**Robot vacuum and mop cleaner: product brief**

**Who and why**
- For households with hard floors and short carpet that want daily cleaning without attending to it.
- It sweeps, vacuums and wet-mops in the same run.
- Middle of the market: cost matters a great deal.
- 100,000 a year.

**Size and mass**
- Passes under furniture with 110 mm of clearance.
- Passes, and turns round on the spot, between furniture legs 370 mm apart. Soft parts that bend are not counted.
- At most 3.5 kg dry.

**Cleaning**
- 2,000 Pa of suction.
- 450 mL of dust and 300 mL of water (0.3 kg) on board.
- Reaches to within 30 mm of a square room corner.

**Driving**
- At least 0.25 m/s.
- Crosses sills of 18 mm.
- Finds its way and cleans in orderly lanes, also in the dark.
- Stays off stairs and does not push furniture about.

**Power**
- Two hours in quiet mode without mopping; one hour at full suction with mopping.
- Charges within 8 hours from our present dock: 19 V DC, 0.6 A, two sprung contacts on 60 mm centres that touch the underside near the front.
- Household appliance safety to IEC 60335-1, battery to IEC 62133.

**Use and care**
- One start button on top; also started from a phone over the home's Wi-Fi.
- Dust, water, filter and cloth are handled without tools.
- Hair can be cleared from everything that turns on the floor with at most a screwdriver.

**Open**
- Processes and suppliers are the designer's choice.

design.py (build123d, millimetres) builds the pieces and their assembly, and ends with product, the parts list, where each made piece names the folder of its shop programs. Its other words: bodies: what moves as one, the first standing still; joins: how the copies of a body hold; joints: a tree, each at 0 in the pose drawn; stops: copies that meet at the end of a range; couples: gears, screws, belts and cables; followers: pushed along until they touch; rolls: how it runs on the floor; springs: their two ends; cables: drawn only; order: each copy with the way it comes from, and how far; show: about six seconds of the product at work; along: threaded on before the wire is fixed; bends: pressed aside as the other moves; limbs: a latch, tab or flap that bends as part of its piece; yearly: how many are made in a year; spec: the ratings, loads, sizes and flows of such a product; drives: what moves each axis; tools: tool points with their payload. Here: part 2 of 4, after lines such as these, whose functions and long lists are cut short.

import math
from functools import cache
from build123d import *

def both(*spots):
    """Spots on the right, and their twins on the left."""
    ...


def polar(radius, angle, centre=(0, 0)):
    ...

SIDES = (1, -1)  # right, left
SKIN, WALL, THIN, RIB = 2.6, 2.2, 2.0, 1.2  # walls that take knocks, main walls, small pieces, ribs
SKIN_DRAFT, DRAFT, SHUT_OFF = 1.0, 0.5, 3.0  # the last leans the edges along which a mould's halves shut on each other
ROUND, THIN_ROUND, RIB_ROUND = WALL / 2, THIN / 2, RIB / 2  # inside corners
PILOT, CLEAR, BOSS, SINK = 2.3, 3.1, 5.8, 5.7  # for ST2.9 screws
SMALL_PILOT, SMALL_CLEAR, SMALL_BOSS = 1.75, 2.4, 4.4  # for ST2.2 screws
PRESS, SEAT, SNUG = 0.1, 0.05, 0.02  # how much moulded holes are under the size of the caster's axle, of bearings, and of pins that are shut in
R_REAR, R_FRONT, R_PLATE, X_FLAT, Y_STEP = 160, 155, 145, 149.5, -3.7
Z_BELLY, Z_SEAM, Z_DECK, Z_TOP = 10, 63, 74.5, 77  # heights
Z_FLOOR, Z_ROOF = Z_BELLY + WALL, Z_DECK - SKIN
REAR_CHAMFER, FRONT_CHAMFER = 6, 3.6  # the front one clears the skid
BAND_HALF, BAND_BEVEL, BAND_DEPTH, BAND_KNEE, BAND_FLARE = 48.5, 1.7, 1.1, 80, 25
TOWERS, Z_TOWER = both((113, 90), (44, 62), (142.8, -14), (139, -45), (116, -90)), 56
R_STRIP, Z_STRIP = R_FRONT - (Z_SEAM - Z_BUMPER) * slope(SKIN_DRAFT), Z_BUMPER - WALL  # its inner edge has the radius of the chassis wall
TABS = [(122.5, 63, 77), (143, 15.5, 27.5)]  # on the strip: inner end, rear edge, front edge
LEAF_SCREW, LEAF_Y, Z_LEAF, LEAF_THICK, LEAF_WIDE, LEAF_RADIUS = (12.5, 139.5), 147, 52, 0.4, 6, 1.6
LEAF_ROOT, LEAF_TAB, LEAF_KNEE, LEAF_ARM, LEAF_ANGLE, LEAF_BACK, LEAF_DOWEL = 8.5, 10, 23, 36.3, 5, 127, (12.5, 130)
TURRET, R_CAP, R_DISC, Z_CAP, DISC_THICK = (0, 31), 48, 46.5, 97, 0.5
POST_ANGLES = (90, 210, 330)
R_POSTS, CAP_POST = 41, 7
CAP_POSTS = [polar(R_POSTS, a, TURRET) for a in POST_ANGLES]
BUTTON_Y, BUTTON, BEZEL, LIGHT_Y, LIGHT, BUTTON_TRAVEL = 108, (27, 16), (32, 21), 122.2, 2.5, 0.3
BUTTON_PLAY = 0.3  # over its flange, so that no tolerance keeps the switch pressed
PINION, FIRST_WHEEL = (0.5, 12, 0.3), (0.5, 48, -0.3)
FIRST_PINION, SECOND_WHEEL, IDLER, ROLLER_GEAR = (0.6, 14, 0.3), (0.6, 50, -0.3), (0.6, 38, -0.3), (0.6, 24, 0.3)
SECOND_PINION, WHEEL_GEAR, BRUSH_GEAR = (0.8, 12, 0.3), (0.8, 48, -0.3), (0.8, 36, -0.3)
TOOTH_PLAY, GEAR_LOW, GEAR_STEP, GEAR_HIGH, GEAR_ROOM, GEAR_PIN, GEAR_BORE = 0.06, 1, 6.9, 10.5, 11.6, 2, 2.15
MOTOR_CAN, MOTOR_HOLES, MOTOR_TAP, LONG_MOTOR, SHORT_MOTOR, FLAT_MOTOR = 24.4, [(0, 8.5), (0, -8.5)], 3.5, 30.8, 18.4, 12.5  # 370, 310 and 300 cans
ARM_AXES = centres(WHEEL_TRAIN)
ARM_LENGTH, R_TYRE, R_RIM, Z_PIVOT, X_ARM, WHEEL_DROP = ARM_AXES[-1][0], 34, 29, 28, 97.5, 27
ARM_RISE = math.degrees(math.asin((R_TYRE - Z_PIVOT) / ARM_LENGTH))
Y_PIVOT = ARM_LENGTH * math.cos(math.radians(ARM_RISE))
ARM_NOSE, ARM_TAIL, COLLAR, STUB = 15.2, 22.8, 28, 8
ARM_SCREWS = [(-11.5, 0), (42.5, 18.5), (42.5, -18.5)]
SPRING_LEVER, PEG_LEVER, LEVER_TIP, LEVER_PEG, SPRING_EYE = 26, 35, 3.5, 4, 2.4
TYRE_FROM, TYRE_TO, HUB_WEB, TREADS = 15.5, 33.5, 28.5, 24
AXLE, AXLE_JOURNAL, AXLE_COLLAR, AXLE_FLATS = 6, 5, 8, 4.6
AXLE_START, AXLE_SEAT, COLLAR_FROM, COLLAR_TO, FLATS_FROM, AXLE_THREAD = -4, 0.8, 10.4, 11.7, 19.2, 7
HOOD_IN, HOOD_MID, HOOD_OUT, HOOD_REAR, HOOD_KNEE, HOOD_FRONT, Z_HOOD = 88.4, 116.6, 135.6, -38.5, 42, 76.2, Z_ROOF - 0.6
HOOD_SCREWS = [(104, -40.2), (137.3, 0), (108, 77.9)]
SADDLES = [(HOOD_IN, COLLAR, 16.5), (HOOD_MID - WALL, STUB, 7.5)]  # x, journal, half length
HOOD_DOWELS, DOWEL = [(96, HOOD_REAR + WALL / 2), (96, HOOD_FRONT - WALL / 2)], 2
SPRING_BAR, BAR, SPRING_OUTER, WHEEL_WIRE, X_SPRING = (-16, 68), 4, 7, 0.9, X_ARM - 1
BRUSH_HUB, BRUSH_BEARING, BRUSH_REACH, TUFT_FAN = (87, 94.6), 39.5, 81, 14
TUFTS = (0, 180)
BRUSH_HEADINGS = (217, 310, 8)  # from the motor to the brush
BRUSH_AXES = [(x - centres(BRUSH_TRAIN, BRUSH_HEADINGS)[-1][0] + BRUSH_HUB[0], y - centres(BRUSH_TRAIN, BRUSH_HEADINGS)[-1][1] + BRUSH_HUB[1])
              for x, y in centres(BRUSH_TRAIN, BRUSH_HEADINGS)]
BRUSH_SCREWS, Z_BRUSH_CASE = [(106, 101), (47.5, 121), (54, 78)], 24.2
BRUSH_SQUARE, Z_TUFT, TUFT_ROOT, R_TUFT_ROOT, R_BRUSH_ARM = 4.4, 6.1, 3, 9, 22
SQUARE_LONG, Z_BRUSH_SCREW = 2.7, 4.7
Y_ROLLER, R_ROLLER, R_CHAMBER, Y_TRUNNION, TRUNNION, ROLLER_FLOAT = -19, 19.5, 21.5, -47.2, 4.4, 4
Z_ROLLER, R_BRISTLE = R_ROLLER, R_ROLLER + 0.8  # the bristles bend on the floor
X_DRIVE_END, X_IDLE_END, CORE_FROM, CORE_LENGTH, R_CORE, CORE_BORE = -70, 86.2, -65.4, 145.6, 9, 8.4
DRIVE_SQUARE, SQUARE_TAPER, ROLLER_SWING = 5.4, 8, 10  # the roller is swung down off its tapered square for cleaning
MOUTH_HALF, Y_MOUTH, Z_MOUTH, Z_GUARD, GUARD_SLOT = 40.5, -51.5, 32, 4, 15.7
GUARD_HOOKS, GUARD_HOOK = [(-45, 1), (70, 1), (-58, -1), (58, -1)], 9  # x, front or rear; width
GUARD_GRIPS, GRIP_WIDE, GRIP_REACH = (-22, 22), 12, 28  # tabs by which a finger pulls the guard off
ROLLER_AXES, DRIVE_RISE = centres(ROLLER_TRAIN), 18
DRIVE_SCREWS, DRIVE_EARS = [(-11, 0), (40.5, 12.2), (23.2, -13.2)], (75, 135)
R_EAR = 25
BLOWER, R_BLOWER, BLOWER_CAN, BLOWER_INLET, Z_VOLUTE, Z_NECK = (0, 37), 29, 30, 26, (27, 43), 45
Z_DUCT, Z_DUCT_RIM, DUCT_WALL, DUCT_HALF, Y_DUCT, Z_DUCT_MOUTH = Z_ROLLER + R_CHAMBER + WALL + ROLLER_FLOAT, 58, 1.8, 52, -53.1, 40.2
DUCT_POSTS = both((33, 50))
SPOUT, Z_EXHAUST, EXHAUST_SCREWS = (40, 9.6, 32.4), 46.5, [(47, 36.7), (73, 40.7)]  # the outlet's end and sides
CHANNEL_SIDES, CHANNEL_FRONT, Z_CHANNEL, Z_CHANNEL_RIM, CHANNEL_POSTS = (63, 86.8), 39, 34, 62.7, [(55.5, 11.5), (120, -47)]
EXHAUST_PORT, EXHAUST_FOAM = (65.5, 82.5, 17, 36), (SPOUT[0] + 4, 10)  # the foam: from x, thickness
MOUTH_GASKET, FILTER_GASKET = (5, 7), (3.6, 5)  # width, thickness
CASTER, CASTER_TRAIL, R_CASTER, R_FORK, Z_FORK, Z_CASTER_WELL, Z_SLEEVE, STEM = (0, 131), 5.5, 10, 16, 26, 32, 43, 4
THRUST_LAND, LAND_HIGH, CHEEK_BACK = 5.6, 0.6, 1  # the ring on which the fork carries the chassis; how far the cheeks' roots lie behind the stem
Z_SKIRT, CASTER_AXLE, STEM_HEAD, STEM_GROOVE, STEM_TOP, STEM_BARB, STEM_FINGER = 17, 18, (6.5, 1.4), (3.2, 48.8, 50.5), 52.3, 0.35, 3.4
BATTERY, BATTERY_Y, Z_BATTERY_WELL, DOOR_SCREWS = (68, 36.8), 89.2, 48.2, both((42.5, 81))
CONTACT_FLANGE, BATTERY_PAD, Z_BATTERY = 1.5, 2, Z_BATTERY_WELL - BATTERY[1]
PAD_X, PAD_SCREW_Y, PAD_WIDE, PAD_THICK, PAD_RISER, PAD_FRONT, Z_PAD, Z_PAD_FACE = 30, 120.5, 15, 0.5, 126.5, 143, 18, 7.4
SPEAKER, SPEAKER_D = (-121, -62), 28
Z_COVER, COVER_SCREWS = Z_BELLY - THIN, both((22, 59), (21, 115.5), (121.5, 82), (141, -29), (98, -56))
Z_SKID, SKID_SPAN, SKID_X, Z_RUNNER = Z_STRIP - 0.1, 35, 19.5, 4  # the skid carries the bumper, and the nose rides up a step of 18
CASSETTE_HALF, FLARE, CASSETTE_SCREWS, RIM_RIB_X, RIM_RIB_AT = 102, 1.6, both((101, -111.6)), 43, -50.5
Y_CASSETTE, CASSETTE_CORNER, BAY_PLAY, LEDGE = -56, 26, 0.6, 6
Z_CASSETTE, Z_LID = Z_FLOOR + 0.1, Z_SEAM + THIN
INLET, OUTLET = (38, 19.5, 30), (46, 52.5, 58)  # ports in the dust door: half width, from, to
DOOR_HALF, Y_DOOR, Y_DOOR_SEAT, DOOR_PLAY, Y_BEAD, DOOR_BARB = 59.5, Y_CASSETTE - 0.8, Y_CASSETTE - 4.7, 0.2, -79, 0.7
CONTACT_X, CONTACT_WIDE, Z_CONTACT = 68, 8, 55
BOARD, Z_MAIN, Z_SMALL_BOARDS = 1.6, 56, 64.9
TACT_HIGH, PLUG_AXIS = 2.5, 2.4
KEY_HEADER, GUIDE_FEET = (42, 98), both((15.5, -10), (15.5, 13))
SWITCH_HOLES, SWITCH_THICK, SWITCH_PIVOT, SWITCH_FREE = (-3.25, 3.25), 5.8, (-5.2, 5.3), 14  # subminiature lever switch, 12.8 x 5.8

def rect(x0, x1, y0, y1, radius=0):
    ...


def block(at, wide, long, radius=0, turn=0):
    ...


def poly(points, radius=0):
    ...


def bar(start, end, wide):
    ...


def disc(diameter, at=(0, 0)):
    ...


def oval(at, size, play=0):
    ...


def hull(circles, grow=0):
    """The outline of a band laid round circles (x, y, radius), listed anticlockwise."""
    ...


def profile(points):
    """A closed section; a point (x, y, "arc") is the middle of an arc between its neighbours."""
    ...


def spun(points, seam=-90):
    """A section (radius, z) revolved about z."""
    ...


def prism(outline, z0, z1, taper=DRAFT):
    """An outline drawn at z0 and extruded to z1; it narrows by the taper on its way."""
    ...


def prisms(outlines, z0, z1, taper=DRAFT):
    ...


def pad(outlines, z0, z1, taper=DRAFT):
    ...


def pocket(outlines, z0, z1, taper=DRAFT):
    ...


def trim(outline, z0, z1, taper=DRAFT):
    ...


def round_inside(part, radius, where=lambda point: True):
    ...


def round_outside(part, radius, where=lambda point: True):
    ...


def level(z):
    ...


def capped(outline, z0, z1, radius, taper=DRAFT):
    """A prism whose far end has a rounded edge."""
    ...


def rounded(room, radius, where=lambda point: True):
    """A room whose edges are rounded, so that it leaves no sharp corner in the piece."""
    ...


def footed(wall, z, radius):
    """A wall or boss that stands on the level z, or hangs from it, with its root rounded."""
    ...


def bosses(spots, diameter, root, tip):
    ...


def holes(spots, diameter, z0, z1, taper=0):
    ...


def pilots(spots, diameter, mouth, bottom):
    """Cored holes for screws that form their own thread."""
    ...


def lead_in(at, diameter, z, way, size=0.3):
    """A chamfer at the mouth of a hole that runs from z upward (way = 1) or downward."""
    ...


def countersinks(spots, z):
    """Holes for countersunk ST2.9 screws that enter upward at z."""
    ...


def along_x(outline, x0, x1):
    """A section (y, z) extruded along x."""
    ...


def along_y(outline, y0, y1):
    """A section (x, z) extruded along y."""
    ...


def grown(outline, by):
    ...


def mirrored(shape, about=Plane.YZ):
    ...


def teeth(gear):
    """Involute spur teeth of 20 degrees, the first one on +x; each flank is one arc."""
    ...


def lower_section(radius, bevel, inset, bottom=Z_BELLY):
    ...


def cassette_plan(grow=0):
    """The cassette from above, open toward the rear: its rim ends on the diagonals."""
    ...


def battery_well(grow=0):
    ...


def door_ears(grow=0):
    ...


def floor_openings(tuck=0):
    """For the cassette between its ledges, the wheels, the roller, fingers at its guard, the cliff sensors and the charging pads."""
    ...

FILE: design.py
def make_leaf_spring(side):
    """Pushes the bumper forward."""
    t, r = LEAF_THICK, LEAF_RADIUS
    low = Z_LEAF + t + r
    with BuildPart() as part:
        bend = (LEAF_Y - t - r, low)
        foot = profile([(LEAF_BACK, Z_LEAF), (bend[0], Z_LEAF), (*polar(r + t, -45, bend), "arc"), (LEAF_Y, low), (LEAF_Y, low + 1), (LEAF_Y - t, low + 1), (LEAF_Y - t, low),
                        (*polar(r, -45, bend), "arc"), (bend[0], Z_LEAF + t), (LEAF_BACK, Z_LEAF + t)])
        add(along_x(foot, LEAF_ROOT, LEAF_ROOT + LEAF_TAB))
        knee, turn = (LEAF_KNEE, LEAF_Y + r), LEAF_ANGLE - 90
        blade = profile([(LEAF_ROOT, LEAF_Y - t), (LEAF_KNEE, LEAF_Y - t), (*polar(r + t, LEAF_ANGLE / 2 - 90, knee), "arc"), polar(r + t, turn, knee),
                         polar(LEAF_ARM, LEAF_ANGLE, polar(r + t, turn, knee)), polar(LEAF_ARM, LEAF_ANGLE, polar(r, turn, knee)),
                         polar(r, turn, knee), (*polar(r, LEAF_ANGLE / 2 - 90, knee), "arc"), (LEAF_KNEE, LEAF_Y), (LEAF_ROOT, LEAF_Y)])
        pad(blade, low + 0.6, low + 0.6 + LEAF_WIDE, 0)
        holes([LEAF_SCREW, LEAF_DOWEL], SMALL_CLEAR, Z_LEAF, Z_LEAF + t)
    return part.part if side > 0 else mirrored(part.part)


def make_turret_cap():
    seat, under = Z_CAP - DISC_THICK, Z_CAP - DISC_THICK - THIN
    posts = [(x - TURRET[0], y - TURRET[1]) for x, y in CAP_POSTS]
    with BuildPart() as part:
        add(spun([(0, under), (R_CAP - THIN, under), (R_CAP - THIN + 0.1, under - 3), (R_CAP, under - 3), (R_CAP - 0.1, Z_CAP - 0.7), (R_CAP - 0.7, Z_CAP),
                  (R_DISC + 0.15, Z_CAP), (R_DISC + 0.15, seat), (0, seat)]))
        # Posts, cored from under the disc, with ribs that stand edge-on to the laser's beam
        bosses(posts, CAP_POST, under, Z_DECK)
        pad([bar(polar(R_POSTS - 5.3, a), polar(R_POSTS + 5.3, a), RIB + 0.5) for a in POST_ANGLES], under, Z_DECK)
        pilots(posts, PILOT, Z_DECK, Z_DECK + 9)
        holes(posts, CAP_POST - 3.4, seat, Z_DECK + 10.5, DRAFT)
    return part.part


def make_cap_disc():
    with BuildPart() as part:
        pad(disc(2 * R_DISC), 0, DISC_THICK, 0)
    return part.part


Z_KEY = Z_SMALL_BOARDS + BOARD + TACT_HIGH
Z_GUIDE, Z_BUTTON = Z_ROOF - 1.6, Z_TOP - BAND_DEPTH + 0.2
Z_FLANGE = Z_GUIDE - BUTTON_PLAY


def make_button():
    with BuildPart() as part:
        pad(oval((0, 0), BUTTON, 3), Z_FLANGE - 1.2, Z_FLANGE, 0)
        pad(oval((0, 0), BUTTON), Z_FLANGE, Z_BUTTON, SKIN_DRAFT)
        chamfer(part.edges().group_by(Axis.Z)[-1], 0.4)
        add(capped(oval((0, 0), BUTTON, -3.2), Z_FLANGE - 1.2, Z_BUTTON - 1.6, THIN_ROUND, SKIN_DRAFT), mode=Mode.SUBTRACT)
        bosses([(0, 0)], 2.6, Z_BUTTON - 1, Z_KEY)
    return part.part


def make_light_guide():
    """The bezel round the button and the pipe of the Wi-Fi light, on one plate that stands on the key board."""
    light = (0, LIGHT_Y - BUTTON_Y)
    with BuildPart() as part:
        pad(rect(-18.5, 18.5, -13, light[1] + 3.5, 4), Z_GUIDE, Z_ROOF - 0.2, 0)
        pad([oval((0, 0), BEZEL), disc(LIGHT, light)], Z_ROOF - 0.2, Z_BUTTON - 0.1)
        pocket(oval((0, 0), BUTTON, 0.4), Z_GUIDE, Z_BUTTON, -DRAFT)
        bosses(GUIDE_FEET, 2.4, Z_GUIDE, Z_SMALL_BOARDS + BOARD)
        bosses([light], LIGHT, Z_GUIDE, Z_GUIDE - 2.6)
    return part.part


def make_battery_door():
    with BuildPart() as part:
        pad([battery_well(1), door_ears()], Z_COVER, Z_BELLY, 0)
        pad(battery_well(-0.3) - battery_well(-1.5), Z_BELLY, Z_BELLY + 1.5, 0)
        # Ribs beside the pad keep the pack within 0.3 of its seat
        pad([block((s * (BATTERY[0] / 2 - 6), BATTERY_Y), RIB, BATTERY[1] - 10) for s in SIDES], Z_BELLY, Z_BATTERY - 0.3, 0)
        countersinks(DOOR_SCREWS, Z_COVER)
    return part.part


def make_battery_pad():
    with BuildPart() as part:
        pad(block((0, 0), BATTERY[0] - 16, BATTERY[1] - 8, 2), 0, BATTERY_PAD, 0)
    return part.part


def skid_sector(section):
    """A section (radius, z) swept round the nose."""
    return spun(section) & prism(poly([(0, 0), polar(200, 90 - SKID_SPAN), (0, 250), polar(200, 90 + SKID_SPAN)]), Z_COVER, Z_STRIP, 5)


def make_bottom_cover():
    """Hides the modules' screws, carries the bumper's tabs, and lifts the nose onto a step.."""
    edge = R_FRONT - 4.5
    with BuildPart() as part:
        pad([disc(2 * edge) & rect(1.5 - X_FLAT, X_FLAT - 1.5, -50, 200), disc(2 * (R_REAR - 7.5)) & rect(-200, 200, -200, Y_STEP - 1.5)], Z_COVER, Z_BELLY, 0)
        # The skid, and two runners that take the step before the caster does
        add(skid_sector([(edge - 1, Z_COVER), (edge + 1.8, Z_COVER), (R_FRONT + 5.6, Z_SKID), (R_FRONT + 3.5, Z_SKID), (edge + 0.9, Z_BELLY), (edge - 1, Z_BELLY)]))
        runner = poly([(121, Z_COVER + 1), (121, Z_COVER), (130, Z_RUNNER), (143, Z_RUNNER), (151.3, Z_COVER + 0.8), (150, Z_COVER + 1)])
        add([along_x(runner, -SKID_X - 2, SKID_X + 2) & prism(block((s * SKID_X, 136), 1.8, 40), Z_COVER + 1, Z_RUNNER - 1) for s in SIDES])
        # Ribs that carry the bumper's rear tabs
        x, rear, _ = TABS[1]
        pad([block(at, 7, 1.6) for at in both((x + 1, rear + 3.5))], Z_BELLY, Z_SKID)
        bosses(TOWERS[2:3], 4, Z_BELLY, Z_SKID)  # takes the gate, inside a hollow tower
        pocket([*floor_openings(), battery_well(1.25), door_ears(0.25), disc(2 * (R_FORK + 1), CASTER), *(disc(2 * R_BRUSH_ARM + 3, at) for at in both(BRUSH_HUB))], Z_COVER, Z_BELLY, 0)
        holes([SPEAKER] + [polar(r, 360 * k / count, SPEAKER) for r, count in ((4.5, 6), (9, 12)) for k in range(count)], 2, Z_COVER, Z_BELLY)
        countersinks(COVER_SCREWS, Z_COVER)
        holes([BLOWER], 9, Z_BELLY, Z_BELLY - 0.7)  # room for the chassis's gate mark
        pocket(block((0, BATTERY_Y + BATTERY[1] / 2 + 2), 10, 3, 1), Z_COVER, Z_BELLY, 0)  # for a fingernail, and for the door's gate mark
    return part.part


def make_charging_pad():
    """Built about its screw."""
    t, riser, front = PAD_THICK, PAD_RISER - PAD_SCREW_Y, PAD_FRONT - PAD_SCREW_Y
    upper, lower, lip = (riser - t, Z_PAD - t), (riser + 2 * t, Z_PAD_FACE + 2 * t), (front - 2 * t, Z_PAD_FACE + 2 * t)
    with BuildPart() as part:
        section = profile([(-4.5, Z_PAD), (upper[0], Z_PAD), (*polar(t, 45, upper), "arc"), (riser, upper[1]), (riser, lower[1]), (*polar(2 * t, 225, lower), "arc"), (lower[0], Z_PAD_FACE),
                           (lip[0], Z_PAD_FACE), (*polar(2 * t, -45, lip), "arc"), (front, lip[1]), (front, Z_BELLY), (front - t, Z_BELLY), (front - t, lip[1]), (*polar(t, -45, lip), "arc"),
                           (lip[0], Z_PAD_FACE + t), (lower[0], Z_PAD_FACE + t), (*polar(t, 225, lower), "arc"), (riser + t, lower[1]), (riser + t, upper[1]),
                           (*polar(2 * t, 45, upper), "arc"), (upper[0], Z_PAD + t), (-4.5, Z_PAD + t)])
        add(along_x(section, -PAD_WIDE / 2, PAD_WIDE / 2))
        holes([(0, 0)], SMALL_CLEAR, Z_PAD, Z_PAD + t)
    return part.part


# ---------------------------------------------------------------- gears and gear cases, all
# Their z runs along the shafts, away from the motor, from the inner face of the case's floor.
# Before a case is closed, its teeth, pins and plain journals get a grease for plastics (PAO with PTFE, NLGI 2)

def make_motor_pinion():
    with BuildPart() as part:
        pad(teeth(PINION), 0.4, 5, 0)
        holes([(0, 0)], 1.95, 0.4, 5)
    return part.part


def make_first_gear():
    with BuildPart() as part:
        pad(teeth(FIRST_WHEEL), GEAR_LOW, GEAR_LOW + 3, 0)
        pad(teeth(FIRST_PINION), GEAR_LOW + 3, GEAR_HIGH, 0)
        holes([(0, 0)], GEAR_BORE, GEAR_LOW, GEAR_HIGH)
    return part.part


def make_second_gear():
    with BuildPart() as part:
        pad(teeth(SECOND_PINION), GEAR_LOW, GEAR_STEP, 0)
        pad(teeth(SECOND_WHEEL), GEAR_STEP, GEAR_HIGH - 0.3, 0)
        bosses([(0, 0)], 8.4, GEAR_STEP, GEAR_HIGH)
        holes([(0, 0)], GEAR_BORE, GEAR_LOW, GEAR_HIGH)
    return part.part


def output_wheel(gear, hub):
    """A toothed rim on a central web."""
    rim, top = gear[0] * gear[1] - 7, GEAR_STEP - 0.6
    with BuildPart() as part:
        pad(teeth(gear), GEAR_LOW + 0.3, top, 0)
        pocket(disc(rim) - disc(hub), GEAR_LOW + 0.3, GEAR_LOW + 1.7, 0)
        pocket(disc(rim) - disc(hub), top, top - 1.4, 0)
    return part.part


def make_wheel_gear():
    with BuildPart() as part:
        add(output_wheel(WHEEL_GEAR, 11))
        pad(disc(11), GEAR_STEP - 0.6, COLLAR_FROM)
        holes([(0, 0)], AXLE - 0.05, GEAR_LOW, COLLAR_FROM)
        lead_in((0, 0), AXLE - 0.05, COLLAR_FROM, -1)
    return part.part


def make_brush_gear():
    """The output gear with its two journals, and the square to which the brush is screwed."""
    square = Z_BRUSH_CASE - Z_BELLY + 1
    with BuildPart() as part:
        add(output_wheel(BRUSH_GEAR, 7))
        pad(disc(7), GEAR_LOW + 0.3, GEAR_LOW, 0)
        pad(disc(5), GEAR_LOW, -THIN, 0)
        pad(disc(7), GEAR_STEP - 0.6, GEAR_HIGH + 0.3)
        pad(disc(6), GEAR_HIGH + 0.3, square)
        pad(block((0, 0), BRUSH_SQUARE, BRUSH_SQUARE, 0.5), square, square + SQUARE_LONG)
        holes([(0, 0)], 2.8, -THIN, square - 4.2, DRAFT)
        pilots([(0, 0)], SMALL_PILOT, square + SQUARE_LONG, square - 3)
    return part.part


def make_idler_gear():
    with BuildPart() as part:
        pad(teeth(IDLER), GEAR_STEP, GEAR_HIGH - 0.3, 0)
        bosses([(0, 0)], 5, GEAR_STEP, GEAR_LOW)
        pad(disc(8.4), GEAR_HIGH - 0.3, GEAR_HIGH, 0)
        holes([(0, 0)], GEAR_BORE, GEAR_LOW, GEAR_HIGH)
    return part.part


def make_roller_gear():
    """Runs in a 688 bearing and in the cover; its square drives the roller."""
    with BuildPart() as part:
        pad(teeth(ROLLER_GEAR), GEAR_STEP - 0.3, GEAR_HIGH, 0)
        pad(disc(7), GEAR_HIGH, GEAR_ROOM - 0.3, SKIN_DRAFT)
        pad(disc(6.05), GEAR_ROOM - 0.3, GEAR_ROOM + THIN, SKIN_DRAFT)
        pad(disc(10), GEAR_STEP - 0.3, 4.5, 3)
        pad(disc(8.04), 4.5, -0.5, 0)
        pad(disc(7.8), -0.5, -4.4, SKIN_DRAFT)
        pad(block((0, 0), DRIVE_SQUARE, DRIVE_SQUARE, 0.9), -4.4, -9.4, SQUARE_TAPER)
        holes([(0, 0)], 3.6, GEAR_ROOM + THIN, -6, SKIN_DRAFT)
    return part.part


def gear_case(circles, height, screws, motor=(0, 0), turn=0, ears=None):
    """The floor that carries the motor, the wall round the gears, and the screw bosses."""
    with BuildPart() as part:
        pad(hull(circles), -THIN, height, SKIN_DRAFT)
        if ears:
            pad(ears, -THIN, 0, 0)
        pocket(hull(circles, -THIN), 0, height, -DRAFT - 0.1)
        round_inside(part, THIN_ROUND, lambda point: level(0)(point) and hull(circles, -THIN / 2).is_inside(point))
        pocket([Pos(*motor) * Rot(0, 0, turn) * hole for hole in (disc(6.6), *(disc(3.2, at) for at in MOTOR_HOLES))], -THIN, 0, 0)
        if screws:
            pad([disc(SMALL_BOSS + 0.5, at) for at in screws], -THIN, height, SKIN_DRAFT)
            pilots(screws, SMALL_PILOT, height, 2)
    return part.part


def pin_seats(spots):
    bosses(spots, 4.4, 0, GEAR_LOW - 0.2)
    holes(spots, GEAR_PIN - SNUG, -1, GEAR_LOW)


def pin_sockets(spots, mouth, bottom):
    """Take the free ends of two pins: a hole, and a slot that points at it."""
    (x0, y0), (x1, y1) = spots
    slot = Pos(x1, y1) * Rot(0, 0, math.degrees(math.atan2(y1 - y0, x1 - x0))) * oval((0, 0), (GEAR_PIN + 0.3, GEAR_PIN), 0.05)
    pocket([disc(GEAR_PIN + 0.05, spots[0]), slot], mouth, bottom, 0)
    for at in spots:
        lead_in(at, GEAR_PIN + 0.05, mouth, math.copysign(1, bottom - mouth))


def gear_cover(circles, screws, pins):
    with BuildPart() as part:
        pad([hull(circles, -0.2), *(disc(SMALL_BOSS + 0.6, at) for at in screws)], GEAR_ROOM, GEAR_ROOM + THIN, 0)
        pad([disc(4.4, at) for at in pins], GEAR_HIGH + 0.2, GEAR_ROOM + THIN + 0.6, 0)
        pin_sockets(pins, GEAR_HIGH + 0.2, GEAR_ROOM + 1.6)
        holes(screws, SMALL_CLEAR, GEAR_ROOM, GEAR_ROOM + THIN)
    return part.part


# ---------------------------------------------------------------- drive wheels, all

ARM_CIRCLES = [(0, 0, ARM_NOSE), (ARM_LENGTH, 0, ARM_TAIL)]
LEVER_LEAN = WHEEL_DROP / 2  # the lever stands forward of upright by half its swing
LEVER_ANGLE = -90 + ARM_RISE - LEVER_LEAN


def lever_point(radius, drop=0):
    """(y, z) of a point on the arm's lever."""
    return polar(radius, 90 - LEVER_LEAN + drop, (Y_PIVOT, Z_PIVOT))


@cache
def make_wheel_arm(side):
    """The gear case is the swing arm: it turns on the collar round its motor."""
    axle, peg = ARM_AXES[-1], polar(PEG_LEVER, LEVER_ANGLE)
    with BuildPart() as part:
        lever = hull([(*polar(12, LEVER_ANGLE), 7), (*peg, LEVER_TIP)])
        add(gear_case(ARM_CIRCLES, GEAR_ROOM, ARM_SCREWS, ears=lever))
        pin_seats(ARM_AXES[1:3])
        bosses([peg], LEVER_PEG, 0, GEAR_ROOM)
        holes([polar(SPRING_LEVER, LEVER_ANGLE)], SPRING_EYE, -THIN, 0)
        pad(disc(2 * ARM_NOSE), -THIN, HOOD_IN + WALL + 0.3 - X_ARM)
        pad(disc(COLLAR + 0.1), -THIN - 1, HOOD_IN - 1 - X_ARM)
        holes([(0, 0)], MOTOR_CAN + 0.3, -THIN, -11, -DRAFT)
        round_inside(part, RIB_ROUND, lambda point: level(-THIN)(point) and point.length < COLLAR / 2)
        # Seat of the 685 bearing
        pad(disc(15.2, axle), -THIN, AXLE_SEAT - 6.6)
        bosses([axle], 15, 0, AXLE_SEAT)
        holes([axle], 11 - SEAT, AXLE_SEAT - 5, AXLE_SEAT)
        lead_in(axle, 11 - SEAT, AXLE_SEAT, -1)
        holes([axle], 8, AXLE_SEAT - 5.4, AXLE_SEAT)
    return part.part if side > 0 else mirrored(part.part, Plane.XZ)


def make_arm_cover():
    axle, face = ARM_AXES[-1], GEAR_ROOM + THIN
    with BuildPart() as part:
        add(gear_cover(ARM_CIRCLES, ARM_SCREWS, ARM_AXES[1:3]))
        # Outer journal of the arm
        pad(disc(STUB + 3), face, HOOD_MID - WALL - 0.3 - X_ARM)
        pad(disc(STUB + 0.1), face, HOOD_MID + 1 - X_ARM)
        holes([(0, 0)], STUB - 3.4, GEAR_ROOM, HOOD_MID + 1 - X_ARM, DRAFT)
        # Seat of the 686 bearing
        pad(disc(17.2, axle), face, COLLAR_TO + 6.7)
        holes([axle], 13 - SEAT, GEAR_ROOM, COLLAR_TO + 5.2)
        lead_in(axle, 13 - SEAT, GEAR_ROOM, 1)
        holes([axle], 9.6, GEAR_ROOM, COLLAR_TO + 7)
    return part.part


def make_axle():
    """Knurled for the gear, with bearing seats of k5; two flats and an M3 thread take the wheel."""
    r, c = AXLE / 2, 0.3
    with BuildPart() as part:
        add(spun([(0, AXLE_START), (AXLE_JOURNAL / 2 - c, AXLE_START), (AXLE_JOURNAL / 2, AXLE_START + c), (AXLE_JOURNAL / 2, AXLE_SEAT), (r - 0.2, AXLE_SEAT), (r, AXLE_SEAT + 0.2),
                  (r, COLLAR_FROM), (AXLE_COLLAR / 2, COLLAR_FROM), (AXLE_COLLAR / 2, COLLAR_TO), (r, COLLAR_TO), (r, HUB_WEB - c), (r - c, HUB_WEB), (0, HUB_WEB)]))
        pocket([rect(-5, 5, s * AXLE_FLATS / 2, s * 5) for s in SIDES], FLATS_FROM, HUB_WEB, 0)
        holes([(0, 0)], 3, HUB_WEB - AXLE_THREAD, HUB_WEB)
        holes([(0, 0)], 2.5, HUB_WEB - AXLE_THREAD - 2.5, HUB_WEB)
    return part.part


RIM_LINE = [(R_RIM - 0.15, TYRE_FROM), (R_RIM, HUB_WEB), (R_RIM - 0.1, TYRE_TO)]


def make_wheel_hub():
    web, inner = HUB_WEB + WALL, R_RIM - WALL
    with BuildPart() as part:
        add(spun([(0, HUB_WEB), (inner - 0.1, HUB_WEB), (inner + 0.1, TYRE_FROM), *RIM_LINE, (inner + 0.1, TYRE_TO), (inner - 0.4, web), (0, web)]))
        # The dust lip runs round the bearing boss of the arm's cover
        pad(disc(21.8), HUB_WEB, TYRE_FROM + 0.5, SKIN_DRAFT)
        holes([(0, 0)], 18.4, HUB_WEB, TYRE_FROM, -DRAFT)
        bosses([(0, 0)], AXLE + 4.4, HUB_WEB, FLATS_FROM + 0.3)
        round_inside(part, ROUND)
        add([footed(prism(block(polar(18.9, a), 17.6, 1.4, turn=a), HUB_WEB, FLATS_FROM + 1), HUB_WEB, RIB_ROUND) for a in range(0, 360, 45)])
        pocket(disc(AXLE + 0.05) & block((0, 0), 8, AXLE_FLATS + 0.05), HUB_WEB, FLATS_FROM, -DRAFT - 0.1)
        holes([(0, 0)], 3.2, HUB_WEB, web)
    return part.part


def make_tyre():
    """Two staggered rows of lugs, moulded onto the hub."""
    middle = (TYRE_FROM + TYRE_TO) / 2
    with BuildPart() as part:
        add(spun([*RIM_LINE[::-1], (R_TYRE - 0.9, TYRE_FROM), (R_TYRE - 0.1, TYRE_FROM + 0.9), (R_TYRE, middle), (R_TYRE - 0.1, TYRE_TO - 0.9), (R_TYRE - 0.9, TYRE_TO)]))
        for edge, first in ((TYRE_FROM, 0), (TYRE_TO, 0.5)):
            angles = [360 * (k + first) / TREADS for k in range(TREADS)]
            pocket([block(polar(R_TYRE, a), 3.4, 3.2, turn=a) for a in angles], edge, middle + math.copysign(0.8, edge - middle), SKIN_DRAFT)
    return part.part


def hood_plan(inset):
    i = inset
    return poly([(HOOD_IN + i, HOOD_REAR + i), (HOOD_OUT - i, HOOD_REAR + i), (HOOD_OUT - i, HOOD_KNEE - i), (HOOD_MID - i, HOOD_KNEE - i), (HOOD_MID - i, HOOD_FRONT - i), (HOOD_IN + i, HOOD_FRONT - i)], 3.4 - i)

def hood_notches():
    """The case closes over the saddles and the arm's journals."""
    cuts = []
    for x, journal, half in SADDLES:
        room = block((x + WALL / 2, Y_PIVOT), 3 * WALL, 2 * half + 0.6)
        cuts.append(prism(room, Z_FLOOR, Z_PIVOT, SHUT_OFF))
        cuts.append(along_x(disc(journal + 0.3, (Y_PIVOT, Z_PIVOT)), 0, R_REAR) & prism(room, Z_FLOOR, Z_PIVOT + journal, SHUT_OFF))
    return cuts


def hood_windows():
    """A way for the switch's lead, and the two slots through which the spring is hooked from above."""
    y, z = SPRING_BAR
    slots = [rect(X_SPRING - 4, X_SPRING + 4, rear, front, 1) for rear, front in ((y - 6, 36), (48, 70))]
    return [prism(rect(HOOD_IN - 1, HOOD_IN + 5, 32.7, 39.3), Z_HOOD, Z_HOOD - 7, SHUT_OFF), *(slot - along_x(disc(BAR, SPRING_BAR), 0, 200) for slot in prisms(slots, Z_HOOD, z))]


DROP_SWITCH = (107, lever_point(PEG_LEVER, WHEEL_DROP)[0] - LEVER_PEG / 2 - 5.7, lever_point(PEG_LEVER, WHEEL_DROP)[1])


@cache
def make_wheel_case(side):
    roof = Z_HOOD - WALL
    y, z = SPRING_BAR
    with BuildPart() as part:
        pad(hood_plan(0), Z_FLOOR, Z_HOOD)
        pad([disc(BOSS + 0.6, at) for at in HOOD_SCREWS], Z_FLOOR, Z_FLOOR + 10.5)
        add(capped(hood_plan(WALL), Z_FLOOR, roof, RIB_ROUND), mode=Mode.SUBTRACT)
        pilots(HOOD_SCREWS, PILOT, Z_FLOOR, Z_FLOOR + 9)
        pad([disc(DOWEL, at) for at in HOOD_DOWELS], Z_FLOOR, Z_BELLY + 0.4, 2)
        # Up stop over the axle, down stop behind the lever
        pad(block((X_ARM + 8, 0), 2.4, 12), roof, R_TYRE + ARM_TAIL)
        tip, high = lever_point(PEG_LEVER, WHEEL_DROP)
        face = tip - LEVER_TIP + 0.05
        add(along_x(poly([(face - 8.1, roof), (face - 8, high + 1.4), (face - 0.05, high - 1), (face, roof)]), 0, 200) & prism(block((X_SPRING, face), 2.4, 30), roof, high - 2))
        # The spring hangs on a bar across the slot, which runs on as a rib under the roof
        add(along_x(disc(BAR, SPRING_BAR) + rect(y - BAR / 2, y + BAR / 2, z, roof + 1), HOOD_IN + WALL - 0.5, X_SPRING + 12))
        screws = [(DROP_SWITCH[0] + x, DROP_SWITCH[1]) for x in SWITCH_HOLES]
        bosses(screws, SMALL_BOSS, roof, DROP_SWITCH[2] + SWITCH_THICK / 2)
        pilots(screws, SMALL_PILOT, DROP_SWITCH[2], Z_HOOD)
        add(hood_notches() + hood_windows(), mode=Mode.SUBTRACT)
    return part.part if side > 0 else mirrored(part.part)


# The spring reaches from the wire of one hook, in the lever's eye, to that of the other, behind the bar
SPRING_SLOPE = math.degrees(math.atan2(lever_point(SPRING_LEVER)[1] - SPRING_BAR[1], lever_point(SPRING_LEVER)[0] - SPRING_BAR[0]))
SPRING_START = polar((WHEEL_WIRE - SPRING_EYE) / 2, SPRING_SLOPE, lever_point(SPRING_LEVER))
SPRING_ANCHOR = polar(-(BAR + WHEEL_WIRE) / 2, SPRING_SLOPE, SPRING_BAR)
SPRING_LENGTH = round(math.dist(SPRING_START, SPRING_ANCHOR), 1)


def coil(outer, wire, length):
    with BuildPart() as part:
        pad(disc(outer) - disc(outer - 2 * wire), 0, length, 0)
    return part.part


def make_wheel_spring():
    return coil(SPRING_OUTER, WHEEL_WIRE, SPRING_LENGTH)


# ---------------------------------------------------------------- caster, all

def caster_axle_hole(side):
    return along_x(disc(3 - PRESS, (-CASTER_TRAIL, R_CASTER)), 0, side * 40)


def make_caster_fork():
    """Open below its skirt: the cheeks lie within the wheel's outline, so that a sill meets only the wheel."""
    roof = Z_FORK - THIN
    with BuildPart() as part:
        pad(disc(2 * R_FORK), Z_SKIRT, Z_FORK, SKIN_DRAFT)
        pocket(disc(2 * R_FORK - 3.6), Z_SKIRT, roof, SKIN_DRAFT)
        outline = along_x(hull([(-CASTER_TRAIL, R_CASTER, 3.6), (-CHEEK_BACK, Z_FORK, 8.5)]), -10, 10)
        add([cheek & outline for cheek in prisms([rect(s * 6.3, s * 8.7, -20, 20) for s in SIDES], roof, 0)])
        bosses([(0, 0)], STEM + 4.4, Z_FORK, Z_CASTER_WELL - LAND_HIGH)
        bosses([(0, 0)], THRUST_LAND, Z_CASTER_WELL - LAND_HIGH, Z_CASTER_WELL)
        holes([(0, 0)], STEM + 0.25, Z_CASTER_WELL, roof, DRAFT)
        add([caster_axle_hole(s) for s in SIDES], mode=Mode.SUBTRACT)
    return part.part


def make_caster_wheel():
    half = 6
    with BuildPart() as part:
        add(spun([(1.6, -half), (3.4, -half), (3.5, -1.1), (6.6, -1.1), (6.7, -half + 0.5), (R_CASTER - 1.6, -half + 0.5), (R_CASTER, 0, "arc"),
                  (R_CASTER - 1.6, half - 0.5), (6.7, half - 0.5), (6.6, 1.1), (3.5, 1.1), (3.4, half), (1.6, half)]))
    return part.part


Z_STEM_FOOT = Z_FORK - THIN - 0.3  # the fork turns freely over the stem's head


def make_caster_stem():
    r, foot, (head, high), (groove, low, top) = STEM / 2, Z_STEM_FOOT, STEM_HEAD, STEM_GROOVE
    with BuildPart() as part:
        add(spun([(0, foot - high), (head / 2 - 0.3, foot - high), (head / 2, foot - high + 0.3), (head / 2, foot), (r, foot), (r, low), (groove / 2, low), (groove / 2, top), (r, top),
                  (r, STEM_TOP - 0.5), (r - 0.5, STEM_TOP), (0, STEM_TOP)]))
    return part.part


# ---------------------------------------------------------------- side brushes

def brush_circles():
    """Round motor, first gear, second gear and output, as seen from the gears' side of the right-hand case."""
    return [(x, -y, radius) for (x, y), radius in zip(BRUSH_AXES, (14.5, 15.2, 18.2, 17.8))][::-1]


@cache
def make_brush_case(side):
    """Stands over its gears on the chassis floor."""
    height = Z_BRUSH_CASE - Z_FLOOR
    motor, first, second, output = [(x, -y) for x, y in BRUSH_AXES]
    screws = [(x, -y) for x, y in BRUSH_SCREWS]
    with BuildPart() as part:
        add(gear_case(brush_circles(), height, [], motor, -BRUSH_HEADINGS[0]))
        bosses([first, second], 4.4, 0, GEAR_LOW - 0.2)
        pin_sockets([first, second], GEAR_LOW - 0.2, -1)
        bosses([output], 8.6, 0, GEAR_LOW - 0.2)
        holes([output], 5.2, -THIN, GEAR_LOW)
        bosses(screws, BOSS, -THIN, height)
        pilots(screws, PILOT, height, 0)
    return part.part if side > 0 else mirrored(part.part)


def make_brush_hub():
    """Two arms."""
    low, top = Z_BRUSH_SCREW - 1.8, Z_BELLY - 1
    with BuildPart() as part:
        add(spun([(0, low), (7, low), (10.5, Z_TUFT - 1), (11, Z_TUFT), (10.7, top), (0, top)]))
        add([Rot(0, 0, a) * along_y(disc(TUFT_ROOT + 2, (0, Z_TUFT)), 5, R_BRUSH_ARM) for a in TUFTS])
        add([Rot(0, 0, a) * tuft_root(R_BRUSH_ARM) for a in TUFTS], mode=Mode.SUBTRACT)
        pocket(disc(17.6) - disc(9) - block((0, 0), TUFT_ROOT + 2.4, 20), top, Z_TUFT - 0.2)
        pocket(block((0, 0), BRUSH_SQUARE + 0.1, BRUSH_SQUARE + 0.1, 0.5), top, top - SQUARE_LONG - 0.4)  # with room for the gear's gate mark
        holes([(0, 0)], SMALL_CLEAR, low, top)
        holes([(0, 0)], 4.8, low, Z_BRUSH_SCREW, DRAFT)
    return part.part


def tuft_root(to):
    return along_y(disc(TUFT_ROOT, (0, Z_TUFT)), R_TUFT_ROOT, to)


def make_brush_tuft():
    """Nylon bristles that fan out and slope to the floor."""
    strands, length, gather = 9, BRUSH_REACH - R_BRUSH_ARM, 14
    fan = [(TUFT_ROOT / 2 - 0.2, -0.5), (TUFT_ROOT / 2 + 0.3, gather)]
    for k in range(strands):
        tip = TUFT_FAN * (0.5 - k / (strands - 1)) * 0.94
        fan += [(tip + 0.45, length - tip * tip / 90), (tip - 0.45, length - tip * tip / 90)]
        if k < strands - 1:
            fan.append((TUFT_FAN * (0.5 - (k + 0.5) / (strands - 1)) * 0.5, gather + 18))
    fan += [(-TUFT_ROOT / 2 - 0.3, gather), (0.2 - TUFT_ROOT / 2, -0.5)]
    droop = math.degrees(math.asin((Z_TUFT - 0.7) / length))
    with BuildPart() as part:
        add(tuft_root(R_BRUSH_ARM + 2))
        add(Pos(0, R_BRUSH_ARM + 0.6, Z_TUFT) * Rot(-droop, 0, 0) * prism(poly(fan), -0.6, 0.6, 0))
    return part.part


def make_felt_washer():
    with BuildPart() as part:
        pad(disc(14) - disc(6.2), 0, 1, 0)
    return part.part


# ---------------------------------------------------------------- roller module, all

ROLLER_AXIS = (Y_ROLLER, Z_ROLLER)
DRIVE_CIRCLES = [(0, 0, 14.5), (ROLLER_AXES[1][0], 0, 15.3), (ROLLER_AXES[2][0], 0, 14.7), (ROLLER_AXES[3][0], 0, 11.8), (ROLLER_AXES[2][0], 0, 14.7), (ROLLER_AXES[1][0], 0, 15.3)]
CASE_EARS = [polar(R_EAR, 180 + DRIVE_RISE - a, ROLLER_AXES[-1]) for a in DRIVE_EARS]
HOUSING_EARS = [polar(R_EAR, a, ROLLER_AXIS) for a in DRIVE_EARS]
HOOK_FACE, Z_LUG, ROLLER_PIN_DEEP = R_CHAMBER + WALL + 3.1, Z_ROLLER + WALL, 6.8
Z_BRACKET, Z_BARB, Z_GUARD_TOP = 7.6, Z_LUG + 0.7, Z_LUG + 3


def make_roller_gear_case():
    output = ROLLER_AXES[-1]
    with BuildPart() as part:
        flange = hull([(*output, 11), *((*at, 3.6) for at in CASE_EARS[::-1])])
        add(gear_case(DRIVE_CIRCLES, GEAR_ROOM, DRIVE_SCREWS, ears=flange))
        pin_seats(ROLLER_AXES[1:3])
        holes(CASE_EARS, SMALL_CLEAR, -THIN, 0)
        # Seat of the 688 bearing, and the spigot that centres the case on the chamber
        pad(disc(20.8, output), 0, 2.7, SKIN_DRAFT)
        pad(disc(15, output), -THIN, -THIN - 1.8, 0)
        holes([output], 16 - SEAT, -0.5, 2.7)
        lead_in(output, 16 - SEAT, 2.7, -1, 0.4)
        holes([output], 11.6, 0, -THIN - 2, SKIN_DRAFT)
    return part.part


def make_roller_gear_cover():
    with BuildPart() as part:
        add(gear_cover(DRIVE_CIRCLES, DRIVE_SCREWS, ROLLER_AXES[1:3]))
        holes([ROLLER_AXES[-1]], 6.2, GEAR_ROOM, GEAR_ROOM + THIN)
    return part.part


def chamber(inset, z):
    """The half of the roller's chamber that lies between its axis and z, with the suction mouth."""
    radius = R_CHAMBER + WALL - inset
    if z > Z_ROLLER:
        mouth = [(Y_ROLLER, Z_ROLLER), (Y_ROLLER, Z_MOUTH - inset), (Y_MOUTH - inset, Z_MOUTH - inset), (Y_MOUTH - inset, Z_ROLLER)]
    else:
        rise = 1.3 * inset
        mouth = [(Y_ROLLER, Z_ROLLER), (Y_MOUTH, Z_ROLLER), (Y_MOUTH, Z_ROLLER - 3.6 + rise), (Y_ROLLER - GUARD_SLOT - 2.6, Z_GUARD + rise), (Y_ROLLER - GUARD_SLOT, Z_GUARD + 0.35 * inset), (Y_ROLLER, Z_GUARD + 0.35 * inset)]
    with BuildPart() as part:
        add(along_x(disc(2 * radius, ROLLER_AXIS), X_DRIVE_END + inset, 100))
        trim(rect(X_DRIVE_END + inset - (0 if inset or z < Z_ROLLER else 1), X_IDLE_END - inset, -60, 20), Z_ROLLER, z)
        add(along_x(poly(mouth), -50, 50) & prism(rect(inset - MOUTH_HALF, MOUTH_HALF - inset, Y_MOUTH - 2 * inset, 20), Z_ROLLER, z))
    return part.part


def end_notches():
    return [along_x(disc(15.2, ROLLER_AXIS), X_DRIVE_END - 1, X_DRIVE_END + WALL + 0.4), along_x(disc(8.1, ROLLER_AXIS), X_IDLE_END - WALL - 0.4, X_IDLE_END + 1)]


def ear_holes():
    return [along_x(disc(SMALL_PILOT, at), X_DRIVE_END, X_DRIVE_END + 8.5) for at in HOUSING_EARS]


def make_roller_housing():
    with BuildPart() as part:
        add(chamber(0, 60))
        round_inside(part, ROUND, level(Z_MOUTH))
        add([along_x(hull([(y, z, SMALL_BOSS / 2), (y, z - 6, SMALL_BOSS / 2 + 0.1)]), X_DRIVE_END, X_DRIVE_END + 10) for y, z in HOUSING_EARS])
        add([along_x(disc(TRUNNION, (Y_TRUNNION, Z_ROLLER)), s * (MOUTH_HALF - WALL + 0.1), s * (MOUTH_HALF + 4)) for s in SIDES])
        pocket(rect(-MOUTH_HALF - 0.1, MOUTH_HALF + 0.1, Y_MOUTH, Y_ROLLER), Z_ROLLER, Z_GUARD, 0)
        pad([rect(x - 6.5, x + 6.5, Y_ROLLER + way * R_CHAMBER, Y_ROLLER + way * 31.3) for x, way in GUARD_HOOKS], Z_ROLLER, Z_LUG, 0)
        room = rounded(chamber(WALL, 60), ROUND, lambda point: point.Z > Z_ROLLER + 1 and point.Y > Y_MOUTH)
        add([room, *end_notches(), *ear_holes()], mode=Mode.SUBTRACT)
        pocket([rect(x - GUARD_HOOK / 2 - 0.3, x + GUARD_HOOK / 2 + 0.3, Y_ROLLER + way * (HOOK_FACE - 2.2), Y_ROLLER + way * (HOOK_FACE + 0.05)) for x, way in GUARD_HOOKS], Z_ROLLER, Z_LUG, 0)
    return part.part


def guard_bracket(x, way, outer_end):
    """Stands out from the guard's wall; its outer end is a list of (distance from the roller's axis, z)."""
    wall = R_CHAMBER + WALL
    section = [(GUARD_SLOT + 2, Z_BRACKET), *outer_end, (wall + 0.1, Z_BRACKET + THIN), (wall, Z_ROLLER), (GUARD_SLOT + 2, Z_ROLLER)]
    return along_x(poly([(Y_ROLLER + way * y, z) for y, z in section]), x - 10, x + 10)


def hook_room(x):
    plan = block((x, Y_ROLLER), GUARD_HOOK, 70)
    return prism(plan, Z_ROLLER, Z_GUARD, SHUT_OFF) + prism(plan, Z_ROLLER, Z_GUARD_TOP, 0)


def guard_hook(x, way):
    """A spring arm. Its barb catches on the housing's lug, and its slope of 40 degrees lets go when the guard is pulled by its tabs."""
    face = HOOK_FACE
    arm = [(face - 0.15, Z_BRACKET), (face, Z_LUG), (face + 0.6, Z_BARB), (face + 0.6, Z_BARB + 0.3), (face - 0.3, Z_GUARD_TOP), (face - 1.3, Z_GUARD_TOP), (face - 1.5, Z_BRACKET + THIN)]
    return guard_bracket(x, way, arm) & hook_room(x)


def grip_room(x):
    return prism(block((x, Y_ROLLER), GRIP_WIDE, 2 * GRIP_REACH - 0.4), Z_BRACKET, Z_ROLLER, -SHUT_OFF)


def make_roller_guard():
    with BuildPart() as part:
        add([chamber(0, Z_GUARD), *(guard_hook(x, way) for x, way in GUARD_HOOKS)])
        add([guard_bracket(x, 1, [(GRIP_REACH, Z_BRACKET), (GRIP_REACH, Z_BRACKET + THIN)]) & grip_room(x) for x in GUARD_GRIPS])
        room = rounded(chamber(WALL, Z_GUARD), ROUND, lambda point: Z_GUARD + 1 < point.Z < Z_ROLLER - 1 and abs(point.X) > MOUTH_HALF)
        add([room, *end_notches()], mode=Mode.SUBTRACT)
        pocket(rect(X_DRIVE_END + WALL + 0.15, X_IDLE_END - WALL - 0.15, Y_ROLLER - GUARD_SLOT, Y_ROLLER + GUARD_SLOT), Z_GUARD, Z_GUARD + 2, 0)
    return part.part


LIP_SECTION, LIP_LENGTH = [(0, 0), (-2.2, 0), (-1.6, -3.6), (-0.7, -3.6)], 150
SLOT_SECTION = [(6, -2.3), (7.8, -2.3), (7.8, -1), (R_CORE + 0.5, -1), (R_CORE + 0.5, 1), (7.8, 1), (7.8, 2.3), (6, 2.3)]
BLADE_SECTION = [(6.1, -2.2), (7.7, -2.2), (7.7, -0.9), (R_ROLLER - 0.2, -0.5), (R_ROLLER - 0.2, 0.5), (7.7, 0.9), (7.7, 2.2), (6.1, 2.2)]


def make_guard_lip():
    with BuildPart() as part:
        add(along_x(poly(LIP_SECTION), 0, LIP_LENGTH))
    return part.part


def make_roller_core():
    with BuildPart() as part:
        pad(disc(2 * R_CORE), 0, CORE_LENGTH, 0)
        pocket([block((0, 0), CORE_BORE, CORE_BORE, 0.6), *(Rot(0, 0, a) * poly(SLOT_SECTION) for a in range(0, 360, 90))], 0, CORE_LENGTH, 0)
    return part.part


def make_roller_blade():
    with BuildPart() as part:
        pad(poly(BLADE_SECTION), 0, CORE_LENGTH, 0)
    return part.part


def make_bristle_strip():
    """Tufts on a T-spine; they lean toward the middle, in a V."""
    count, foot = 24, R_CORE + 0.5
    pitch, comb = CORE_LENGTH / count, [(7, 0), (foot, 0)]
    for k in range(count):
        z, lean = (k + 0.5) * pitch, math.copysign(1.6, count / 2 - k - 0.5)
        comb += [(foot, z - 1.2), (R_BRISTLE, z + lean / 2 - 2), (R_BRISTLE, z + lean / 2 + 2), (foot, z + 1.2)]
    with BuildPart() as part:
        pad(rect(6.1, 7.7, -2.2, 2.2), 0, CORE_LENGTH, 0)
        add(along_y(poly(comb + [(foot, CORE_LENGTH), (7, CORE_LENGTH)]), -0.9, 0.9))
    return part.part


def roller_cap():
    """A hair shield, and a square plug that is bonded into the core."""
    with BuildPart() as part:
        pad(disc(28), -THIN, 0, 0)
        pad(block((0, 0), CORE_BORE - 0.1, CORE_BORE - 0.1, 0.7), 0, 9)
    return part.part


def make_drive_cap():
    with BuildPart() as part:
        add(roller_cap())
        pocket(block((0, 0), DRIVE_SQUARE + 0.2, DRIVE_SQUARE + 0.2, 0.5), -THIN, 7.5)
    return part.part


def make_idle_cap():
    with BuildPart() as part:
        add(roller_cap())
        holes([(0, 0)], 3 - SNUG, -THIN, ROLLER_PIN_DEEP)
        lead_in((0, 0), 3 - SNUG, -THIN, 1)
    return part.part


def make_roller_bush():
    with BuildPart() as part:
        add(spun([(1.6, 0), (6, 0), (6, 1.2), (4, 1.2), (4, 4.1), (0, 4.1), (0, 3), (1.6, 3)]))
    return part.part


# ---------------------------------------------------------------- air path, all

def duct_plan(inset, past=0):
    x, knee, r = DUCT_HALF - 8, -35.5, 8
    return hull([(-x, 2 * Y_DUCT, r), (x, 2 * Y_DUCT, r), (x, knee, r), (*BLOWER, BLOWER_INLET / 2 + 6), (-x, knee, r)], -inset) & rect(-60, 60, Y_DUCT - past, 70)


def duct_body(inset):
    floor = [(Y_DUCT - 14, Z_DUCT_MOUTH + inset), (Y_DUCT + 8 - 0.3 * inset, Z_DUCT_MOUTH + inset), (-33 - 0.3 * inset, Z_DUCT + inset), (70, Z_DUCT + inset), (70, Z_SEAM), (Y_DUCT - 14, Z_SEAM)]
    return along_x(poly(floor, 4 - inset), -60, 60) & prism(duct_plan(inset, 2 * inset), Z_DUCT_RIM, 30)


def make_duct():
    """From the filter to the blower's inlet; its legs close the roller housing's saddles."""
    with BuildPart() as part:
        add(duct_body(0))
        pad([block((s * (MOUTH_HALF + 1.8), Y_TRUNNION), 2.2, 7.4) for s in SIDES], Z_DUCT_MOUTH + 1, Z_ROLLER + TRUNNION / 2 + 0.2)
        add(rounded(duct_body(DUCT_WALL), DUCT_WALL / 2, lambda point: point.Y > Y_DUCT - 2 and point.Z < Z_DUCT + DUCT_WALL + 0.1), mode=Mode.SUBTRACT)
        holes([BLOWER], BLOWER_INLET, Z_DUCT, Z_DUCT + DUCT_WALL)
    return part.part


def make_duct_lid():
    with BuildPart() as part:
        pad([duct_plan(0), hull([(*at, 4.2) for at in DUCT_POSTS])], Z_DUCT_RIM, Z_DUCT_RIM + DUCT_WALL, 0)
        # A tongue sets it in the duct for welding
        pad((duct_plan(DUCT_WALL + 0.15) - duct_plan(DUCT_WALL + 1.35)) & rect(-60, 60, Y_DUCT + 5, 70), Z_DUCT_RIM, Z_DUCT_RIM - 1.2, 0)
        holes(DUCT_POSTS, CLEAR, Z_DUCT_RIM, Z_DUCT_RIM + DUCT_WALL)
    return part.part


def frame(half, low, high, wide, thick):
    """A gasket round a port, of soft semi-closed-cell EPDM sealing foam (5 kPa at 25 %): the two of them push on the cassette with 9 N."""
    with BuildPart() as part:
        pad(rect(-half - wide, half + wide, low - wide, high + wide, 2) - rect(-half, half, low, high, 1), 0, thick, 0)
    return part.part


def make_mouth_gasket():
    return frame(*INLET, *MOUTH_GASKET)


def make_filter_gasket():
    return frame(DUCT_HALF - THIN, Z_DUCT_MOUTH + DUCT_WALL, Z_DUCT_RIM, *FILTER_GASKET)


def make_blower_gasket():
    """The same sealing foam as the gaskets round the ports."""
    with BuildPart() as part:
        pad(disc(BLOWER_INLET + 8) - disc(BLOWER_INLET), 0, 3, 0)
    return part.part


def make_blower_cup():
    r = BLOWER_CAN / 2
    with BuildPart() as part:
        add(spun([(r - 6, 0), (r + 2 - ROUND, 0), (r + 2, ROUND), (r + 2.1, 10), (r - 0.3, 10), (r - 0.4, THIN), (r - 6, THIN)]))
    return part.part


def exhaust_plan(inset):
    i, start = inset, SPOUT[0] - 4 + inset
    return poly([(start, 6.6 + i), (59 - 0.6 * i, 6.6 + i), (63 - 0.6 * i, 14 + i), (85 - i, 14 + i), (85 - i, 39 - i), (62 + 0.4 * i, 39 - i), (58 + 0.4 * i, 35 - i), (start, 35 - i)])


def spout_notch():
    """The way in for the blower's outlet, in a shallow rebate whose edges lean."""
    (end, near, far), top = SPOUT, Z_VOLUTE[1] + 0.2
    rebate = prism(rect(end - 6, end, near - 0.4, far + 0.4), top, Z_FLOOR, -SHUT_OFF) & prism(rect(0, end - 3.3, 0, 2 * far), Z_FLOOR, top)
    return prism(rect(end - 5, end, near - 0.5, far + 0.5), Z_FLOOR, top) + rebate


def make_exhaust_duct():
    """A silencer: the blower's air spreads over the foam, passes it and rises into the exhaust channel."""
    roof = Z_EXHAUST - THIN
    with BuildPart() as part:
        pad(exhaust_plan(0), Z_FLOOR, Z_EXHAUST)
        round_outside(part, THIN_ROUND + THIN, lambda point: point.X > SPOUT[0] and Z_FLOOR + 1 < point.Z < roof)
        pad([disc(BOSS + 0.6, at) for at in EXHAUST_SCREWS], Z_FLOOR, Z_FLOOR + 10.5)
        pocket(exhaust_plan(THIN), Z_FLOOR, roof)
        pad([rect(x, x + 1.8, y, y + 4) for x in (EXHAUST_FOAM[0] - 1.8, sum(EXHAUST_FOAM)) for y in (7.6, 30)], roof, Z_FLOOR)
        round_inside(part, THIN_ROUND, lambda point: point.X > SPOUT[0] and point.Z > Z_FLOOR + 11)
        pilots(EXHAUST_SCREWS, PILOT, Z_FLOOR, Z_FLOOR + 9)
        pad(grown(rect(*EXHAUST_PORT, 2), 1.5), Z_EXHAUST, Z_DUCT, 0)
        pocket(rect(*EXHAUST_PORT, 2), roof - THIN_ROUND, Z_DUCT, 0)
        bosses(CHANNEL_POSTS[:1], BOSS, Z_EXHAUST, Z_CHANNEL_RIM)
        pilots(CHANNEL_POSTS[:1], PILOT, Z_CHANNEL_RIM, Z_EXHAUST + 2)
        add(spout_notch(), mode=Mode.SUBTRACT)
    return part.part


def channel_plan(inset):
    """Back over the roller, between wheel case and bay, and out to the vents."""
    (near, far), mouth = CHANNEL_SIDES, R_REAR - SKIN - 1
    outline = poly([(near, CHANNEL_FRONT), (near, -36), (97.5, -70.5), (144, -99), (164, -59), (100, -50.4), (far, -37.2), (far, CHANNEL_FRONT)])
    return grown(outline, -inset) & disc(2 * (mouth + inset))


def channel_body(inset):
    floor = [(-110, Z_CHANNEL + inset), (-47 - 0.3 * inset, Z_CHANNEL + inset), (-31 - 0.3 * inset, Z_DUCT + inset), (50, Z_DUCT + inset), (50, Z_CHANNEL_RIM), (-110, Z_CHANNEL_RIM)]
    return along_x(poly(floor), 50, 170) & prism(channel_plan(inset), Z_CHANNEL_RIM, 30)


def make_exhaust_channel():
    with BuildPart() as part:
        add(channel_body(0))
        add(channel_body(THIN), mode=Mode.SUBTRACT)
        round_inside(part, THIN_ROUND, lambda point: point.Z < Z_DUCT + THIN + 0.1)
        pocket(rect(*EXHAUST_PORT, 2), Z_DUCT, Z_DUCT + THIN + THIN_ROUND, 0)
    return part.part


def make_channel_lid():
    (x0, y0), (x1, y1) = CHANNEL_POSTS
    with BuildPart() as part:
        pad([channel_plan(0), hull([(x0, y0, 4), (x0 + 12, y0, 6)]), hull([(x1, y1, 4), (x1, y1 - 12, 6)])], Z_CHANNEL_RIM, Z_CHANNEL_RIM + THIN, 0)
        # A tongue sets it in the channel for welding
        pad((channel_plan(THIN + 0.15) - channel_plan(THIN + 1.35)) & disc(2 * R_REAR - 16), Z_CHANNEL_RIM, Z_CHANNEL_RIM - 1.2, 0)
        holes(CHANNEL_POSTS, CLEAR, Z_CHANNEL_RIM, Z_CHANNEL_RIM + THIN)
    return part.part


def make_exhaust_foam():
    with BuildPart() as part:
        pad(rect(8.6, 33, Z_FLOOR, Z_EXHAUST - THIN, 1), 0, EXHAUST_FOAM[1], 0)
    return part.part


# ---------------------------------------------------------------- cassette

@cache
def cassette_hull(inset):
    with BuildPart() as part:
        add(spun(lower_section(R_REAR, REAR_CHAMFER, inset, Z_CASSETTE), 90))
        trim(cassette_plan(-inset), Z_SEAM, Z_BELLY)
    return part.part


def door_recess(grow=0):
    """The dust room's front is set back for its door."""
    half = DOOR_HALF + 0.4 + grow
    return prism(rect(-half, half, Y_DOOR_SEAT - grow, 0), Z_SEAM, Z_BELLY, -DRAFT)


def contact_notch():
    return prism(block((CONTACT_X, Y_CASSETTE - 1), CONTACT_WIDE + 0.25, 4), Z_CONTACT, Z_SEAM, -SHUT_OFF)


def corner_posts(radius, reach):
    """Outlines round the cassette's two screws, drawn out toward the slanted walls beside them."""
    return [hull([(*at, radius), (*polar(reach, 90 - s * 45, at), radius)]) for s, at in zip(SIDES, CASSETTE_SCREWS)]


def corner_webs():
    """The cassette's screw posts, blended into the slanted walls."""
    with BuildSketch() as sketch:
        add(corner_posts(3.3, 6))
        add([disc(16, at) - cassette_plan(-WALL - 0.4) for at in CASSETTE_SCREWS])
        fillet([corner for corner in sketch.vertices() if min(math.dist((corner.X, corner.Y), at) for at in CASSETTE_SCREWS) < 6], ROUND)
    return sketch.sketch
